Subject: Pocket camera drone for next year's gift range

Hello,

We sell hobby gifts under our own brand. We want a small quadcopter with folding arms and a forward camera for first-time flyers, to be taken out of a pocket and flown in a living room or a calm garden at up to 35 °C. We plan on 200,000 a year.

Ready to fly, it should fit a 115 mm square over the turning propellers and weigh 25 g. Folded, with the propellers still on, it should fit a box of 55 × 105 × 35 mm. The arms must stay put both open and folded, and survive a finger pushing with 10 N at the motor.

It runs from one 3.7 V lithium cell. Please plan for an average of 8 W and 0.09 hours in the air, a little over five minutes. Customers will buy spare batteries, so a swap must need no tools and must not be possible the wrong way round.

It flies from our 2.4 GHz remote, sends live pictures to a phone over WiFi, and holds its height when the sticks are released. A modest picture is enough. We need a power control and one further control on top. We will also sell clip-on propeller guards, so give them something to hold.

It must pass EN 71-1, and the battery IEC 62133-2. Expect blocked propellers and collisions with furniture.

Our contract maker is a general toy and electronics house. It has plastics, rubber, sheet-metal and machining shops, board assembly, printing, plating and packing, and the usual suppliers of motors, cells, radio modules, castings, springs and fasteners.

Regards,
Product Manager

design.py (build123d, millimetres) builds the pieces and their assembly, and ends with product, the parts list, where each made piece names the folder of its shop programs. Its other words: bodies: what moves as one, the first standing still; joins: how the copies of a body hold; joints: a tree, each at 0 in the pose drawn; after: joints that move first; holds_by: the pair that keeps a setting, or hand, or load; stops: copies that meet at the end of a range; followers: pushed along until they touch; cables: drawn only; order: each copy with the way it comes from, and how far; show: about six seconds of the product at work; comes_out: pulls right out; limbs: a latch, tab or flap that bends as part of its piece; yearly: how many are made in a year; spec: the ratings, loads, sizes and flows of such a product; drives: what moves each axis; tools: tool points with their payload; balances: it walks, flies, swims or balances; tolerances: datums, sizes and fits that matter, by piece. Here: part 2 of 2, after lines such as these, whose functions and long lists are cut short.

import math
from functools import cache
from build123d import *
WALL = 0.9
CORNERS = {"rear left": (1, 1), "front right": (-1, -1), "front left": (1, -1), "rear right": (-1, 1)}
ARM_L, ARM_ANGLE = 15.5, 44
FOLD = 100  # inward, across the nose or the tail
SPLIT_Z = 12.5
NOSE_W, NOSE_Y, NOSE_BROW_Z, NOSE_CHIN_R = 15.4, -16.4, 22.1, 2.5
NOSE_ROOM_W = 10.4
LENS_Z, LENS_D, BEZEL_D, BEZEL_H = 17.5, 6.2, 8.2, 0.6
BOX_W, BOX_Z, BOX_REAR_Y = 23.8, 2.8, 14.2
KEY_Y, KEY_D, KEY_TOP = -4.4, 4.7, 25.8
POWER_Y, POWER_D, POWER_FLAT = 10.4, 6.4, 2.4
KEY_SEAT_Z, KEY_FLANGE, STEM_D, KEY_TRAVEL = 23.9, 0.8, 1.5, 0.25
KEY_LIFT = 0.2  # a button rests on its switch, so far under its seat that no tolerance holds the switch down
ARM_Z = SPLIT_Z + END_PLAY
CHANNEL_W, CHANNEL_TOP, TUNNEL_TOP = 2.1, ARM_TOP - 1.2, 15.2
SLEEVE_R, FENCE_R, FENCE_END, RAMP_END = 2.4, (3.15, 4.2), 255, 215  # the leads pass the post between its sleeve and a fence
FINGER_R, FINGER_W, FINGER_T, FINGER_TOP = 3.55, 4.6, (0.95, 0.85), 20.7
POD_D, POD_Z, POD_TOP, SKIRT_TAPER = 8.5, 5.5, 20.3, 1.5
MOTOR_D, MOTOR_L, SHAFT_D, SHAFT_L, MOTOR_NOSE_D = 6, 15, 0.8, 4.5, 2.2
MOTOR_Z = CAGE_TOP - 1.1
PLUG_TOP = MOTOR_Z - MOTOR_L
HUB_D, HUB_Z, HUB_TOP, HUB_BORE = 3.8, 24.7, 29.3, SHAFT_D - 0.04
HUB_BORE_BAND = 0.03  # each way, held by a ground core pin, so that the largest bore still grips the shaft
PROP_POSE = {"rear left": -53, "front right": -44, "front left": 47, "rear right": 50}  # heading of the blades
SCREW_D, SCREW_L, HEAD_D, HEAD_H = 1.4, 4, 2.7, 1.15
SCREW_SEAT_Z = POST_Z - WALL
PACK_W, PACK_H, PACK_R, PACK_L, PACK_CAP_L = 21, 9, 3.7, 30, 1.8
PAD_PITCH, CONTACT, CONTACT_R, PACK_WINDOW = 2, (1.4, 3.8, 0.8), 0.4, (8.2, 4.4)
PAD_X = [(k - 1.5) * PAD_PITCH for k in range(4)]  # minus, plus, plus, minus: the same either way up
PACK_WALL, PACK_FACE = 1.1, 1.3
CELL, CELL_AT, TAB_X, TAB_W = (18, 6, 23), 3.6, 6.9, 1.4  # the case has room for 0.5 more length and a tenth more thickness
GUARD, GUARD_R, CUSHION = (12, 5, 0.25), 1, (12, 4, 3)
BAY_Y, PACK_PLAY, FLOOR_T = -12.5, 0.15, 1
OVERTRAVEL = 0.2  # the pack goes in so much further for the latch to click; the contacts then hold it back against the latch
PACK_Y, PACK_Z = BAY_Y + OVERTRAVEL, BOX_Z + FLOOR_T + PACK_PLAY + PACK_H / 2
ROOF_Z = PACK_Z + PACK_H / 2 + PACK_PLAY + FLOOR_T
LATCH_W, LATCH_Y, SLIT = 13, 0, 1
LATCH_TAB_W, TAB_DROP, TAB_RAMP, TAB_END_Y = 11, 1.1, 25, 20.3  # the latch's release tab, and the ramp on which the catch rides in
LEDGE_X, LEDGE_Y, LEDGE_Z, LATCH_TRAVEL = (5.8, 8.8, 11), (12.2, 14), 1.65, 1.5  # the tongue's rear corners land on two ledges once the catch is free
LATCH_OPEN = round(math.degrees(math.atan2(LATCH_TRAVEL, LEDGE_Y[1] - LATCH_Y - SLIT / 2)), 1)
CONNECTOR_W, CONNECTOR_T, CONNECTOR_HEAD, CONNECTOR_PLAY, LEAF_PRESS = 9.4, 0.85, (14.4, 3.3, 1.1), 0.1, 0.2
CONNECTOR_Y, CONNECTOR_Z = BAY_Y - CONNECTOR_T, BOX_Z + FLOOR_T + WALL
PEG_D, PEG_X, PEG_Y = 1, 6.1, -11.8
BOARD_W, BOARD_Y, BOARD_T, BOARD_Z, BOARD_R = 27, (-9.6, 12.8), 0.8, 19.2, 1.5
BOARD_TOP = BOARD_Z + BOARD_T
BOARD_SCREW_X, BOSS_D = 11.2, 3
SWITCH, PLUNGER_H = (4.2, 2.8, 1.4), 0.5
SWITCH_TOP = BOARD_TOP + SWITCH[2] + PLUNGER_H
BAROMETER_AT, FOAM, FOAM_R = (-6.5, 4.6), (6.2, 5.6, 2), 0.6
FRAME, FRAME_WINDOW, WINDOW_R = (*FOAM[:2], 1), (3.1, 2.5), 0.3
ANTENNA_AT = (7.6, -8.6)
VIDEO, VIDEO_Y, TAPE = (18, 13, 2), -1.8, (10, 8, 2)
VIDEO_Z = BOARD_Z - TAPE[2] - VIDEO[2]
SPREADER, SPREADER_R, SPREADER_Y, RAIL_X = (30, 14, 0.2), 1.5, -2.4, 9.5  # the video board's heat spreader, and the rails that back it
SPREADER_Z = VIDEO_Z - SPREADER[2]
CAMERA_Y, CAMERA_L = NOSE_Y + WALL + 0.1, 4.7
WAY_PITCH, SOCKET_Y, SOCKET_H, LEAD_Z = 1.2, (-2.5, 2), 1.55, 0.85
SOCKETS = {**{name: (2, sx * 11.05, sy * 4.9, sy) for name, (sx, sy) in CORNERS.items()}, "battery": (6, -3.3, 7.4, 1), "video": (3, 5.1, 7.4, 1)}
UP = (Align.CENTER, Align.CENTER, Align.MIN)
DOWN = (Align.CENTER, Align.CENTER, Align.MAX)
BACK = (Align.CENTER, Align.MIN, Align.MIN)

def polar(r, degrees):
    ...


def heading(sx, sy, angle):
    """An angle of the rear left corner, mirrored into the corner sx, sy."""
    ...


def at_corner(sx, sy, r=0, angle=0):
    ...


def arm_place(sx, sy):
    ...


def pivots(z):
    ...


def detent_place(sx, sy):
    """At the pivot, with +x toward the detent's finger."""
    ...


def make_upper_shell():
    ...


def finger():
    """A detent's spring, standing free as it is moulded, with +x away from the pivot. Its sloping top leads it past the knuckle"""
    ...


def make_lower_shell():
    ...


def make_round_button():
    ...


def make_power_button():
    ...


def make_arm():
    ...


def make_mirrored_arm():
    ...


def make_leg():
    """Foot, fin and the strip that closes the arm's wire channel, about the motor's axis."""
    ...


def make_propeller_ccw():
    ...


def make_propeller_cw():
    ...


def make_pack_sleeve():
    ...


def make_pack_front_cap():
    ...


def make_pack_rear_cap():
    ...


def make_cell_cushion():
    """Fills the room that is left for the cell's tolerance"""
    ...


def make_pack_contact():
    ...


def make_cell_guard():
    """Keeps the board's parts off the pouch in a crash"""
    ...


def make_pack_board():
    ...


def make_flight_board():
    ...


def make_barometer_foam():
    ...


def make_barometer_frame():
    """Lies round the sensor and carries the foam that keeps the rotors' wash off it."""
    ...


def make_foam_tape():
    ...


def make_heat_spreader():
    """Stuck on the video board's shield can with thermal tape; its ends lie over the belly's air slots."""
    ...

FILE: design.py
# ---------------------------------------------------------------- bought parts

@cache
def make_motor():
    with BuildPart() as can:
        Cylinder(MOTOR_D / 2, MOTOR_L, align=DOWN)
        fillet(can.edges().group_by(Axis.Z)[-1], 0.4)
        Cylinder(MOTOR_NOSE_D / 2, 0.5, align=UP)
        with Locations((0, 0, 0.5)):
            Hole(SHAFT_D / 2 + 0.03, MOTOR_L - 1.5)
    return can.part


@cache
def make_motor_shaft():
    with BuildPart() as shaft:
        with Locations((0, 0, SHAFT_L)):
            Cylinder(SHAFT_D / 2, SHAFT_L + MOTOR_L - 3, align=DOWN)
        chamfer(shaft.edges().group_by(Axis.Z)[-1], 0.1)
    return shaft.part


@cache
def make_screw():
    with BuildPart() as screw:
        Cylinder(HEAD_D / 2, HEAD_H, align=UP)
        fillet(screw.edges().group_by(Axis.Z)[-1], 0.45)
        with Locations((0, 0, HEAD_H)), PolarLocations(0, 2, angular_range=180):
            Box(1.4, 0.35, 0.6, align=DOWN, mode=Mode.SUBTRACT)
        Cylinder(SCREW_D / 2, SCREW_L - 1.1, align=DOWN)
        with Locations((0, 0, -SCREW_L)):
            Cone(0.15, SCREW_D / 2, 1.1, align=UP)
    return screw.part


@cache
def make_camera():
    """Looks along +z; the flange that lies against the nose is at z = 0."""
    with BuildPart() as camera:
        Box(NOSE_ROOM_W - 0.3, 6.4, 1.4, align=DOWN)
        Box(6.4, 6.4, CAMERA_L, align=DOWN)
        Cylinder(LENS_D / 2 - 0.1, 1.3, align=UP)
        with Locations((0, 0, 1.3)):
            Cone(2.1, 2.7, 0.7, align=DOWN, mode=Mode.SUBTRACT)
    return camera.part


@cache
def make_camera_lens():
    with BuildPart() as lens:
        with BuildSketch(Plane.XZ):
            with BuildLine():
                Polyline((0, 1.3), (0, 0.6), (2.1, 0.6))
                TangentArc((0, 1.3), (2.1, 0.6), tangent=(1, 0))
            make_face()
        revolve()
    return lens.part


@cache
def make_video_board():
    with BuildPart() as module:
        with Locations((0, 0, VIDEO[2])):
            Box(*VIDEO[:2], BOARD_T, align=DOWN)
        with Locations((-3, 1.5, 0)):  # shield can over the radio and encoder
            Box(10, 8.5, VIDEO[2] - BOARD_T, align=UP)
        with Locations((0, -VIDEO[1] / 2, 0.4)):  # ribbon socket
            Box(8, 2.8, VIDEO[2] - BOARD_T - 0.4, align=BACK)
        with Locations((SOCKETS["video"][1] + 0.6, VIDEO[1] / 2 - 2, 0)):  # lead terminal
            Box(4.6, 2, VIDEO[2] - BOARD_T, align=BACK)
    return module.part


@cache
def make_switch():
    with BuildPart() as switch:
        Box(*SWITCH, align=UP)
        with Locations((0, 0, SWITCH[2])):
            Cylinder(STEM_D / 2 + 0.04, PLUNGER_H + KEY_TRAVEL, align=DOWN, mode=Mode.SUBTRACT)
    return switch.part


@cache
def make_switch_plunger():
    with BuildPart() as plunger:
        with Locations((0, 0, SWITCH[2])):
            Cylinder(STEM_D / 2, 2 * PLUNGER_H)
    return plunger.part


@cache
def plug(ways, grip=0.04):
    """A Pico-EZmate plug, which is pushed down into its socket; the leads leave toward -y."""
    with BuildPart() as part:
        with Locations((0, SOCKET_Y[0], 0.4)):
            Box(ways * WAY_PITCH + 0.8 + grip, SOCKET_Y[1] - SOCKET_Y[0] - 0.7, SOCKET_H - 0.4, align=BACK)
        with Locations((0, SOCKET_Y[0] + 1, 0.4)):  # keying ears
            Box(ways * WAY_PITCH + 1.3, 0.8, SOCKET_H - 0.4, align=BACK)
    return part.part


@cache
def socket(ways):
    with BuildPart() as part:
        with Locations((0, SOCKET_Y[0], 0)):
            Box(ways * WAY_PITCH + 1.8, SOCKET_Y[1] - SOCKET_Y[0], SOCKET_H, align=BACK)
        add(plug(ways, grip=0), mode=Mode.SUBTRACT)
    return part.part


@cache
def make_connector():
    """Housing of the battery connector; its back lies on y = 0."""
    with BuildPart() as housing:
        Box(CONNECTOR_W, CONNECTOR_T, ROOF_Z - CONNECTOR_Z, align=BACK)
        chamfer(housing.edges().group_by(Axis.Z)[0], 0.25)
        with Locations((0, 0, ROOF_Z - CONNECTOR_Z - CONNECTOR_HEAD[2])):
            Box(*CONNECTOR_HEAD, align=BACK)
        with Locations((0, PEG_Y - CONNECTOR_Y, ROOF_Z - CONNECTOR_Z)), GridLocations(2 * PEG_X, 0, 2, 1):
            Hole(PEG_D / 2 + 0.03)
    return housing.part


@cache
def make_contact_leaf():
    """One leaf of that connector."""
    with BuildPart() as leaf:
        with BuildSketch(Plane.YZ):
            with BuildLine():
                Polyline((0.08, 3), (0.08, 2.1), (OVERTRAVEL + PACK_FACE - CONTACT[2] + LEAF_PRESS - 0.08, -0.8), (0.25, -1.6))
                offset(amount=0.08)
            make_face()
        extrude(amount=0.5, both=True)
    return leaf.part


@cache
def make_cell():
    with BuildPart() as cell:
        with BuildSketch(Plane.XY.offset(CELL_AT)):
            RectangleRounded(*CELL[:2], 2.4)
        extrude(amount=CELL[2])
        fillet(cell.edges().group_by(Axis.Z)[-1], 0.6)
        with Locations((0, 0, PACK_FACE + BOARD_T)), GridLocations(2 * TAB_X, 0, 2, 1):  # folded nickel tabs
            Box(TAB_W, 2, 0.2, align=UP)
            Box(TAB_W, 0.2, CELL_AT - PACK_FACE - BOARD_T, align=UP)
    return cell.part


# ---------------------------------------------------------------- places

PACK_PLACE = Location((0, PACK_Y, PACK_Z), (-90, 0, 0))
CAMERA_PLACE = Location((0, CAMERA_Y, LENS_Z), (90, 0, 0))
FLIPPED = Rotation(180, 0, 0)


def pod_place(name):
    return arm_place(*CORNERS[name]) * Location((ARM_L, 0, 0))


def rotor_place(name):
    return Location(pod_place(name).position, PROP_POSE[name])


def socket_place(name):
    _, x, y, side = SOCKETS[name]
    return Location((x, y, BOARD_Z), 90 - 90 * side) * FLIPPED


if __name__ == "__main__":
    names, lift = list(CORNERS), Location((0, 0, MOTOR_Z))
    assembly = Compound(children=[
        Location() * make_upper_shell(),  # Upper shell-1
        Location() * make_lower_shell(),  # Lower shell-1
        Location((0, KEY_Y, 0)) * make_round_button(),  # Round button-1
        Location() * make_power_button(),  # Power button-1
        *[arm_place(*CORNERS[n]) * make_arm() for n in names[:2]],  # Arm
        *[arm_place(*CORNERS[n]) * make_mirrored_arm() for n in names[2:]],  # Mirrored arm
        *[pod_place(n) * make_leg() for n in names],  # Leg
        *[pod_place(n) * lift * make_motor() for n in names],  # Motor
        *[pod_place(n) * lift * make_motor_shaft() for n in names],  # Motor shaft
        *[rotor_place(n) * make_propeller_ccw() for n in names[:2]],  # Propeller CCW
        *[rotor_place(n) * make_propeller_cw() for n in names[2:]],  # Propeller CW
        *[Location(p) * FLIPPED * make_screw() for p in pivots(SCREW_SEAT_Z)],  # Screw
        *[Location((s * BOARD_SCREW_X, 0, BOARD_Z)) * FLIPPED * make_screw() for s in (1, -1)],  # Screw
        Location((0, 0, BOARD_Z)) * make_flight_board(),  # Flight board-1
        *[Location((0, y, BOARD_TOP)) * make_switch() for y in (KEY_Y, POWER_Y)],  # Switch
        *[Location((0, y, BOARD_TOP)) * make_switch_plunger() for y in (KEY_Y, POWER_Y)],  # Switch plunger
        Location((*BAROMETER_AT, BOARD_TOP)) * make_barometer_frame(),  # Barometer frame-1
        Location((*BAROMETER_AT, BOARD_TOP + FRAME[2])) * make_barometer_foam(),  # Barometer foam-1
        *[socket_place(n) * socket(2) for n in names],  # Motor socket
        *[socket_place(n) * plug(2) for n in names],  # Motor plug
        socket_place("battery") * socket(6),  # Battery socket-1
        socket_place("battery") * plug(6),  # Battery plug-1
        socket_place("video") * socket(3),  # Video socket-1
        socket_place("video") * plug(3),  # Video plug-1
        Location((0, VIDEO_Y, BOARD_Z - TAPE[2])) * make_foam_tape(),  # Foam tape-1
        Location((0, VIDEO_Y, VIDEO_Z)) * make_video_board(),  # Video board-1
        Location((0, SPREADER_Y, SPREADER_Z)) * make_heat_spreader(),  # Heat spreader-1
        CAMERA_PLACE * make_camera(),  # Camera-1
        CAMERA_PLACE * make_camera_lens(),  # Camera lens-1
        Location((0, CONNECTOR_Y, CONNECTOR_Z)) * make_connector(),  # Battery connector-1
        *[Location((x, BAY_Y, PACK_Z)) * make_contact_leaf() for x in PAD_X],  # Contact leaf
        PACK_PLACE * make_pack_sleeve(),  # Pack sleeve-1
        PACK_PLACE * make_pack_front_cap(),  # Pack front cap-1
        PACK_PLACE * make_pack_rear_cap(),  # Pack rear cap-1
        PACK_PLACE * Location((0, 0, PACK_FACE)) * make_pack_board(),  # Pack board-1
        *[PACK_PLACE * Location((x, 0, PACK_FACE - CONTACT[2])) * make_pack_contact() for x in PAD_X],  # Pack contact
        PACK_PLACE * make_cell(),  # Cell-1
        PACK_PLACE * Location((0, 0, CELL_AT - GUARD[2])) * make_cell_guard(),  # Cell guard-1
        PACK_PLACE * Location((0, 0, PACK_L - PACK_WALL - CUSHION[2])) * make_cell_cushion(),  # Cell cushion-1
    ])


# ---------------------------------------------------------------- product

ARMS = dict(zip(CORNERS, ("Arm-1", "Arm-2", "Mirrored arm-1", "Mirrored arm-2")))
PROPS = dict(zip(CORNERS, ("Propeller CCW-1", "Propeller CCW-2", "Propeller CW-1", "Propeller CW-2")))
NUMBER = {name: k + 1 for k, name in enumerate(CORNERS)}
HAND = {name: sx * sy for name, (sx, sy) in CORNERS.items()}  # 1: folds and spins anticlockwise
KEYS = {"round button": ("Round button-1", KEY_Y, 1), "power button": ("Power button-1", POWER_Y, 2)}
CONTACTS = [f"Pack contact-{k}" for k in range(1, 5)]
PACK = ["Pack sleeve-1", "Pack front cap-1", "Pack rear cap-1", "Pack board-1", "Cell-1", "Cell guard-1", "Cell cushion-1", *CONTACTS]
LEAVES = [f"Contact leaf-{k}" for k in range(1, 5)]
SOCKET_COPIES = [*(f"Motor socket-{k}" for k in NUMBER.values()), "Battery socket-1", "Video socket-1"]
ABOVE, BELOW = [0, 0, 1], [0, 0, -1]
MOTOR_LEAD_D, POWER_LEAD_D = 0.45, 0.65  # 32 and 28 AWG
TAILS = [(1, -1), (1, 1), (2, 0), (0, 0), (3, -1), (3, 1)]  # for each way of the battery plug, the leaf and the side of its tail: plus on the inner leaves, minus on the outer


def moulded(folder, material="ABS", finish="#3a3b3e plastic"):
    return {"folder": folder, "material": material, "finish": finish}


def bought(name, material, finish, grams, **more):
    return {"bought": name, "material": material, "finish": finish, "grams": grams, **more}


def plug_point(name, way):
    """Where the lead of one way enters a plug."""
    ways, x, y, side = SOCKETS[name]
    return [x + (way - (ways - 1) / 2) * WAY_PITCH, y - side * SOCKET_Y[0], BOARD_Z - LEAD_Z]


def motor_lead(name, k):
    """From the brush cap down into the foot, up behind the fin, along the arm, behind the fence, and through a loop that feeds the fold to the plug."""
    (sx, sy), side, place = CORNERS[name], 2 * k - 1, arm_place(*CORNERS[name])
    v, z, loop_r, round_r = 0.4 * side, TUNNEL_TOP - 0.8 + 0.25 * side, 1.85, (SLEEVE_R + FENCE_R[0]) / 2
    way = [((ARM_L, v, PLUG_TOP), (0, 0, -1)), ((ARM_L, v, POD_Z + 0.5), (0, 0, -1)), ((ARM_L - loop_r, v, POD_Z + 0.5 - loop_r), (-1, 0, 0)),
           ((ARM_L - 2 * loop_r, v, POD_Z + 0.5), (0, 0, 1)), ((ARM_L - 2 * loop_r, v, z - 0.5), (0, 0, 1)), ((ARM_L - 2 * loop_r - 1.8, v, z + 1.3), (-1, 0, 0)),
           ((4.6, -0.2, z), (-1, 0, 0)), *(((*polar(round_r, a), z), (*polar(1, a - 90), 0)) for a in (320, 290, FENCE_END))]
    on_arm = [[f"{name} arm", list((place * Location((p[0], HAND[name] * p[1], p[2]))).position),
               list(Vector(d[0], HAND[name] * d[1], d[2]).rotate(Axis.Z, heading(sx, sy, ARM_ANGLE)))] for p, d in way]
    (x, y, top), outer = plug_point(name, k), sx * 15 - side * 0.3
    low, turn = VIDEO_Z + 0.3, sy * 3.8
    loop = [([sx * 18.05, sy * 11.75, z], [-sx, -sy * 1.2, 0]), ([sx * 16.2, sy * 9.6, z + 1.2], [-sx, -sy * 1.6, 0.4]), ([outer, turn, low], [0, -sy, 0]),
            ([(outer + x) / 2, turn - sy * abs(outer - x) / 2, low], [-sx, 0, 0]), ([x, turn, low], [0, sy, 0]), ([x, y, low], [0, sy, 0]),
            ([x, y + sy * (top - low) / 2, (top + low) / 2], ABOVE), ([x, y, top], [0, -sy, 0])]
    return {"d": MOTOR_LEAD_D, "finish": {1: ("white", "black"), -1: ("red", "blue")}[HAND[name]][k if sy > 0 else 1 - k] + " plastic",
            "through": [*on_arm, *(["body", point, way] for point, way in loop)]}


def battery_lead(k):
    """From a leaf's tail between the bay's roof and the heat spreader, and back up into the plug; three for each pole."""
    (x, y, z), (leaf, side) = plug_point("battery", k), TAILS[k]
    low, plus_x, edge_y = ROOF_Z + POWER_LEAD_D / 2, plug_point("battery", 0)[0], SPREADER_Y + SPREADER[1] / 2
    tail = [PAD_X[leaf] + side * (POWER_LEAD_D + 0.1) / 2, CONNECTOR_Y + CONNECTOR_HEAD[1] - 0.4, low]
    crossing = [["body", [plus_x - 0.5, edge_y - 0.7, low], [0, 1, 0]], ["body", [plus_x + 1.5, edge_y + 2.2, low + 1], [2, 1, 0]]]  # over the plus leads, behind the spreader
    return {"d": POWER_LEAD_D, "finish": "red plastic" if k < 3 else "black plastic",
            "through": [["body", tail, [0, 1, 0]], *(crossing if leaf == 0 else []), ["body", [x, y, low], [0, 1, 0]],
                        ["body", [x, y + (z - low) / 2, (z + low) / 2], ABOVE], ["body", [x, y, z], [0, -1, 0]]]}


def video_lead(k):
    x, y, z = plug_point("video", k)
    low = VIDEO_Z + 0.15
    return {"d": MOTOR_LEAD_D, "finish": ("red", "black", "yellow")[k] + " plastic",
            "through": [["body", [x + 0.6, VIDEO_Y + VIDEO[1] / 2, low + 0.3], [0, 1, 0]], ["body", [x, y, low - 0.2], [0, 1, 0]],
                        ["body", [x, y + (z - low + 0.2) / 2, (z + low - 0.2) / 2], ABOVE], ["body", [x, y, z], [0, -1, 0]]]}


def antennas():
    """Quarter-wave wires for 2.4 GHz: the receiver's lies over the flight board, the video board's in the left cheek, clear of the heat spreader."""
    (x, y), rise, bend = ANTENNA_AT, 2.2, 3
    high, far, low, side, turn = BOARD_TOP + rise, -x - 1, VIDEO_Z + 1.8, BOARD_W / 2 + 1.2, 1.9
    receiver = [([x, y, BOARD_TOP], ABOVE), ([x - rise, y, high], [-1, 0, 0]), ([far + bend, y, high], [-1, 0, 0]), ([far, y + bend, high], [0, 1, 0]),
                ([far, -bend, high], [0, 1, 0]), ([far + bend, 0, high], [1, 0, 0]), ([-1, 0, high], [1, 0, 0])]
    video = [([VIDEO[0] / 2, 1, low], [1, 0, 0]), ([side - bend, 1, low], [1, 0, 0]), ([side, 1 - bend, low], [0, -1, 0]), ([side, -5, low], [0, -1, 0]),
             ([side, -5 - turn, low + turn], ABOVE), ([side, -5, low + 2 * turn], [0, 1, 0]), ([side, 9.5, low + 2 * turn], [0, 1, 0])]
    return [{"d": 0.6, "finish": "grey plastic", "through": [["body", point, way] for point, way in points]} for points in (receiver, video)]


def ribbon():
    """The camera's flat cable, folded to an S so that the video board can be plugged before it is stuck down."""
    front, fold_r = VIDEO_Y - VIDEO[1] / 2, 0.65
    high, middle, low = (VIDEO_Z + VIDEO[2] + 0.15 + k * 2 * fold_r for k in (1, 0, -1))
    way = [([0, CAMERA_Y + CAMERA_L, high], [0, 1, 0]), ([0, front + 1.5, high], [0, 1, 0]), ([0, front + 1.5 + fold_r, high - fold_r], BELOW),
           ([0, front + 1.5, middle], [0, -1, 0]), ([0, front - 1, middle], [0, -1, 0]), ([0, front - 1 - fold_r, low + fold_r], BELOW),
           ([0, front - 1, low], [0, 1, 0]), ([0, front, low], [0, 1, 0])]
    return {"d": 0.2, "finish": "amber plastic", "through": [["body", point, direction] for point, direction in way]}


def detent(name):
    """The finger beside a knuckle, which bends outward as its pawl climbs out of a notch."""
    place, root_z = detent_place(*CORNERS[name]), SPLIT_Z + 0.5
    size = finger().moved(place).bounding_box()
    return {"name": f"{name} detent", "of": "Lower shell-1", "box": [[size.min.X, size.min.Y, root_z], [size.max.X, size.max.Y, FINGER_TOP + 0.1]],
            "at": list((place * Location((FINGER_R + FINGER_T[0] / 2, 0, root_z))).position), "axis": list(place.y_axis.direction), "range": [0, 5.5]}


def blades_fore_and_aft(name, fold):
    """The rotor angle that lays the blades along y when the arm is folded so far."""
    return HAND[name] * (90 - PROP_POSE[name] % 180) - fold


MOTOR = "coreless motor 6 x 15, shaft 0.8, 3.7 V, 50000 rpm"
CAMERA = "camera module 0.3 MP with lens and ribbon, 2.8 V"
TACT = "tactile switch KMR2, 4.2 x 2.8 x 1.9, travel 0.25, 2 N, 32 V 50 mA"
CONNECTOR = "spring battery connector, 4 leaves in 2 poles, 2 mm pitch, working stroke 0.6 of 1.0, 4 A and 0.4 N a leaf"

product = {
    "name": "Foldable mini camera quadcopter",
    "yearly": 200000,
    "balances": True,
    "pieces": {
        "Upper shell": moulded("upper_shell", finish="#55565a plastic"),
        "Lower shell": moulded("lower_shell"),
        "Round button": moulded("round_button", finish="#55565a plastic"),
        "Power button": moulded("power_button", finish="#55565a plastic"),
        "Arm": moulded("arm"),
        "Mirrored arm": moulded("mirrored_arm"),
        "Leg": moulded("leg"),
        "Propeller CCW": moulded("propeller_ccw", "PP", "#55565a plastic"),
        "Propeller CW": moulded("propeller_cw", "PP", "#55565a plastic"),
        "Pack sleeve": moulded("pack_sleeve", finish="#7d8588 plastic"),
        "Pack front cap": moulded("pack_front_cap", finish="#2c3a42 plastic"),
        "Pack rear cap": moulded("pack_rear_cap", finish="#2c3a42 plastic"),
        "Flight board": {"folder": "flight_board", "material": "FR4", "finish": "green"},
        "Pack board": {"folder": "pack_board", "material": "FR4", "finish": "black"},
        "Pack contact": {"folder": "pack_contact", "material": "brass C260", "finish": "gold"},
        "Cell guard": {"folder": "cell_guard", "material": "PET", "finish": "amber plastic"},
        "Cell cushion": {"folder": "cell_cushion", "material": "foam", "finish": "black foam"},
        "Heat spreader": {"folder": "heat_spreader", "material": "aluminium 1050-H14", "finish": "aluminium"},
        "Barometer frame": {"folder": "barometer_frame", "material": "foam", "finish": "black foam"},
        "Barometer foam": {"folder": "barometer_foam", "material": "foam", "finish": "dark grey foam"},
        "Foam tape": {"folder": "foam_tape", "material": "foam", "finish": "black foam"},
        "Screw": {"bought": "TAPPING 1.4x4"},
        "Motor": bought(MOTOR, "steel, nickel plated", "nickel", 1.6),  # two are brushed for each direction
        "Motor shaft": bought(MOTOR, "stainless steel", "steel", 0.09),
        "Camera": bought(CAMERA, "plastic and silicon", "black plastic", 0.35),
        "Camera lens": bought(CAMERA, "glass", "clear", 0.02),
        "Video board": bought("WiFi video transmitter module 2.4 GHz, 3.7 V 0.25 A", "FR4 with shield can", "green", 0.9),
        "Switch": bought(TACT, "LCP and steel", "steel", 0.02),
        "Switch plunger": bought(TACT, "LCP", "black plastic", 0.002),
        **{f"{use} {part}": bought(f"Pico-EZmate {part}, {ways} ways, 1.2 mm pitch, 2.5 A a way", "LCP and bronze", finish, 0.01 * ways)
           for use, ways in (("Motor", 2), ("Video", 3), ("Battery", 6)) for part, finish in (("socket", "black plastic"), ("plug", "white plastic"))},
        "Battery connector": bought(CONNECTOR, "nylon", "black plastic", 0.13),
        "Contact leaf": bought(CONNECTOR, "phosphor bronze", "gold", 0.006, flexible=True),
        "Cell": bought("lithium polymer pouch cell 601823, 3.7 V, 200 mAh, 25 C (5 A, 8 A for 10 s), tabs", "foil pouch, lithium polymer", "silver foil", 5),
    },
    "tolerances": {f"Propeller {hand}": {"features": [{"at": [0, 0, MOTOR_Z + SHAFT_L - 1], "d": HUB_BORE, "size": [-HUB_BORE_BAND, HUB_BORE_BAND]}]}
                   for hand in ("CCW", "CW")},
    "bodies": {
        "body": ["Upper shell-1", "Lower shell-1"],
        **{f"{n} arm": [ARMS[n], f"Leg-{k}", f"Motor-{k}"] for n, k in NUMBER.items()},
        **{f"{n} rotor": [PROPS[n], f"Motor shaft-{k}"] for n, k in NUMBER.items()},
        **{key: [copy] for key, (copy, _, _) in KEYS.items()},
        **{f"{key} switch": [f"Switch plunger-{k}"] for key, (_, _, k) in KEYS.items()},
        "pack": PACK,
    },
    "joins": [
        *[[f"{part}-{k}", ARMS[n], how] for n, k in NUMBER.items() for part, how in (("Motor", "press"), ("Leg", "snap"))],
        *[[PROPS[n], f"Motor shaft-{k}", "press"] for n, k in NUMBER.items()],
        *[[copy, "Flight board-1", "solder"] for copy in ("Switch-1", "Switch-2", *SOCKET_COPIES)],
        *[[copy.replace("socket", "plug"), copy, "press"] for copy in SOCKET_COPIES],  # the plugs' friction locks
        ["Barometer frame-1", "Flight board-1", "glue"], ["Barometer foam-1", "Barometer frame-1", "glue"],
        ["Foam tape-1", "Flight board-1", "glue"], ["Video board-1", "Foam tape-1", "glue"], ["Heat spreader-1", "Video board-1", "glue"],
        ["Camera-1", "Upper shell-1", "glue"], ["Camera lens-1", "Camera-1", "glue"], ["Battery connector-1", "Upper shell-1", "glue"],
        ["Cell guard-1", "Cell-1", "glue"], ["Cell cushion-1", "Pack rear cap-1", "glue"],
        ["Pack board-1", "Pack front cap-1", "glue"], *[[copy, "Pack board-1", "solder"] for copy in ("Cell-1", *CONTACTS)],
        ["Pack front cap-1", "Pack sleeve-1", "weld"], ["Pack rear cap-1", "Pack sleeve-1", "weld"],
    ],
    "joints": [
        *[{"name": f"{n} fold", "type": "hinge", "on": "body", "moves": f"{n} arm", "at": [*at_corner(*CORNERS[n]), ARM_Z], "axis": [0, 0, HAND[n]],
           "range": [0, FOLD], "holds_by": [ARMS[n], "Lower shell-1"]} for n in CORNERS],
        *[{"name": f"{n} spin", "type": "hinge", "on": f"{n} arm", "moves": f"{n} rotor", "at": [*at_corner(*CORNERS[n], ARM_L, ARM_ANGLE), MOTOR_Z],
           "axis": [0, 0, HAND[n]]} for n in CORNERS],
        *[{"name": key + part, "type": "slide", "on": "body", "moves": key + part, "at": [0, y, SWITCH_TOP], "axis": BELOW, "range": [start, KEY_TRAVEL]}
          for key, (_, y, _) in KEYS.items() for part, start in (("", -KEY_LIFT), (" switch", 0))],
        {"name": "battery", "type": "slide", "on": "body", "moves": "pack", "at": [0, 0, PACK_Z], "axis": [0, 1, 0], "range": [-OVERTRAVEL, PACK_L],
         "after": {"battery latch": LATCH_OPEN}, "comes_out": True, "holds_by": ["Lower shell-1", "Pack sleeve-1"]},
    ],
    "stops": [
        *[{"joint": f"{n} fold", "at": at, "between": [ARMS[n], shell]} for n in CORNERS for at, shell in ((0, "Upper shell-1"), (FOLD, "Lower shell-1"))],
        *[{"joint": key, "at": -KEY_LIFT, "between": [copy, "Upper shell-1"]} for key, (copy, _, _) in KEYS.items()],
        {"joint": "battery", "at": -OVERTRAVEL, "between": ["Pack front cap-1", "Lower shell-1"]},
        {"joint": "battery latch", "at": LATCH_OPEN, "between": ["battery latch", "Lower shell-1"]},
    ],
    "limbs": [
        *[detent(n) for n in CORNERS],
        {"name": "battery latch", "of": "Lower shell-1", "box": [[-(LATCH_W + SLIT) / 2, LATCH_Y + SLIT / 2, (LEDGE_Z + BOX_Z - TAB_DROP) / 2], [(LATCH_W + SLIT) / 2, TAB_END_Y + 1, BOX_Z + 2 * WALL]],
         "at": [0, LATCH_Y + SLIT / 2, BOX_Z + FLOOR_T / 2], "axis": [-1, 0, 0], "range": [0, LATCH_OPEN]},
    ],
    "followers": [
        *[{"joint": f"{n} detent", "between": [f"{n} detent", ARMS[n]], "toward": -1} for n in CORNERS],
        *[{"joint": f"{key} switch", "between": [f"Switch plunger-{k}", copy], "toward": -1} for key, (copy, _, k) in KEYS.items()],
    ],
    # The speed is the motor's free speed. Under its propeller it turns 30000 rpm and lifts 11 g; hovering takes 24000 rpm and 0.31 N mm.
    "drives": [{"joint": f"{n} spin", "by": [f"Motor-{k}", f"Motor shaft-{k}"], "rated": 0.0004, "peak": 0.0012, "speed": 50000 * 6} for n, k in NUMBER.items()],
    "tools": [{"on": "Camera-1", "at": [0, NOSE_Y - BEZEL_H, LENS_Z], "payload_kg": 0}],
    # Cell rail, 3.7 V, 3.2 A at full throttle and 7.1 A with all rotors stalled: cell (5 A, 8 A for 10 s), pack board, two leaves a pole (8 A),
    # three 28 AWG leads a pole, plug J1 (7.5 A). The pack's protector opens after 0.25 s over 5 A, on over- and undervoltage, and when its thermistor passes 60 C.
    # Logic rail, 2.8 V, 40 mA: regulator U5, which the power button starts and the controller U1 then holds on. It feeds gyro U2, barometer U3 and radio U4.
    # Motors, 0.7 A each and 1.7 A stalled: cell rail and low-side switches Q1 to Q4 (5 A), plugs J2 to J5, two 32 AWG leads each. No brakes or encoders.
    # U1 reads the supply's current at a shunt. It drops all gates after 0.1 s over 4 A, and after 0.2 s at 0.5 A over what its four duties should draw, which one blocked rotor reaches.
    # Video board, 0.25 A: cell rail through switch Q5, plug J6, three leads (supply, ground, serial). It feeds the camera through the ribbon.
    # Its heat goes through the spreader into the air that passes from the arm slots to the belly's slots; U1 switches it off when it reports 80 C.
    # Stop: the remote's stop key makes U1 drop all gates. A second press of the power button makes U1 let the logic rail go, and pull-downs hold the gates off.
    "cables": [
        *[motor_lead(n, k) for n in CORNERS for k in (0, 1)],
        *[battery_lead(k) for k in range(6)],
        *[video_lead(k) for k in range(3)],
        *antennas(),
        ribbon(),
    ],

    "order": [
        {"put": ["Upper shell-1"]},
        {"put": ["Round button-1", "Power button-1"], "from": BELOW, "travel": 15},
        {"put": ["Camera-1", "Camera lens-1"], "path": [[0, 2.5, 0], [0, 0, -12]]},
        {"group": "flight unit", "steps": [
            {"put": ["Flight board-1"]},
            *[{"put": [f"Switch-{k}", f"Switch plunger-{k}"], "from": ABOVE, "travel": 5} for k in (1, 2)],
            {"put": SOCKET_COPIES, "from": BELOW, "travel": 5},
            *[{"put": [copy], "from": ABOVE, "travel": 5} for copy in ("Barometer frame-1", "Barometer foam-1")]]},
        {"put": ["@flight unit"], "from": BELOW, "travel": 15},
        {"put": ["Screw-5", "Screw-6"], "from": BELOW, "travel": 12},
        *[step for n, k in NUMBER.items() for step in (
            {"group": f"{n} arm", "steps": [
                {"put": [ARMS[n]]},
                {"put": [f"Motor-{k}", f"Motor shaft-{k}"], "from": BELOW, "travel": 25},
                {"put": [f"Leg-{k}"], "from": BELOW, "travel": 10}]},
            {"put": [f"@{n} arm"], "from": BELOW, "travel": 18})],
        {"put": [*(f"Motor plug-{k}" for k in NUMBER.values()), "Video plug-1"], "from": BELOW, "travel": 10},
        {"put": ["Foam tape-1"], "from": BELOW, "travel": 10},
        {"put": ["Video board-1"], "from": BELOW, "travel": 10},
        {"put": ["Heat spreader-1"], "from": BELOW, "travel": 10},
        {"put": ["Battery connector-1", *LEAVES], "from": BELOW, "travel": 10},
        {"put": ["Battery plug-1"], "from": BELOW, "travel": 10},
        {"put": ["Lower shell-1"], "from": BELOW, "travel": 20},
        {"put": [f"Screw-{k}" for k in NUMBER.values()], "from": BELOW, "travel": 15},
        {"group": "pack", "steps": [
            {"put": ["Pack board-1"]},
            {"put": CONTACTS, "from": [0, -1, 0], "travel": 5},
            {"group": "guarded cell", "steps": [{"put": ["Cell-1"]}, {"put": ["Cell guard-1"], "from": [0, -1, 0], "travel": 5}]},
            {"put": ["@guarded cell"], "from": [0, 1, 0], "travel": 5},
            {"put": ["Pack front cap-1"], "from": [0, -1, 0], "travel": 5},
            {"put": ["Pack sleeve-1"], "from": [0, 1, 0], "travel": 30},
            {"group": "cushioned cap", "steps": [{"put": ["Pack rear cap-1"]}, {"put": ["Cell cushion-1"], "from": [0, -1, 0], "travel": 5}]},
            {"put": ["@cushioned cap"], "from": [0, 1, 0], "travel": 8}]},
        {"put": ["@pack"], "from": [0, 1, 0], "travel": 40},
        {"put": list(PROPS.values()), "from": ABOVE, "travel": 8},
    ],
    "show": [
        {"move": {f"{n} spin": blades_fore_and_aft(n, 0) for n in CORNERS}, "seconds": 0.4},
        {"move": {**{f"{n} fold": FOLD for n in CORNERS}, **{f"{n} spin": blades_fore_and_aft(n, FOLD) for n in CORNERS}}, "seconds": 1.1},
        {"move": {**{f"{n} fold": 0 for n in CORNERS}, **{f"{n} spin": blades_fore_and_aft(n, 0) for n in CORNERS}}, "seconds": 1.1},
        {"move": {"battery latch": LATCH_OPEN}, "seconds": 0.15},
        {"move": {"battery": 20}, "seconds": 0.4},
        {"move": {"battery": 0}, "seconds": 0.4},
        {"move": {"battery latch": 0}, "seconds": 0.1},
        {"move": {"power button": KEY_TRAVEL}, "seconds": 0.15},
        {"move": {"power button": 0, "round button": KEY_TRAVEL}, "light": True, "seconds": 0.15},
        {"move": {"round button": 0}, "seconds": 0.15},
        {"move": {f"{n} spin": 2880 for n in CORNERS}, "seconds": 2.5, "steady": True},
    ],
    "spec": {"grams": 25, "volts": 3.7, "watts": 8, "run_hours": 0.09,
             "loads": [{"joint": f"{n} fold", "newtons": 10} for n in ("rear left", "front left")]},  # a finger on a pod, against either stop
}
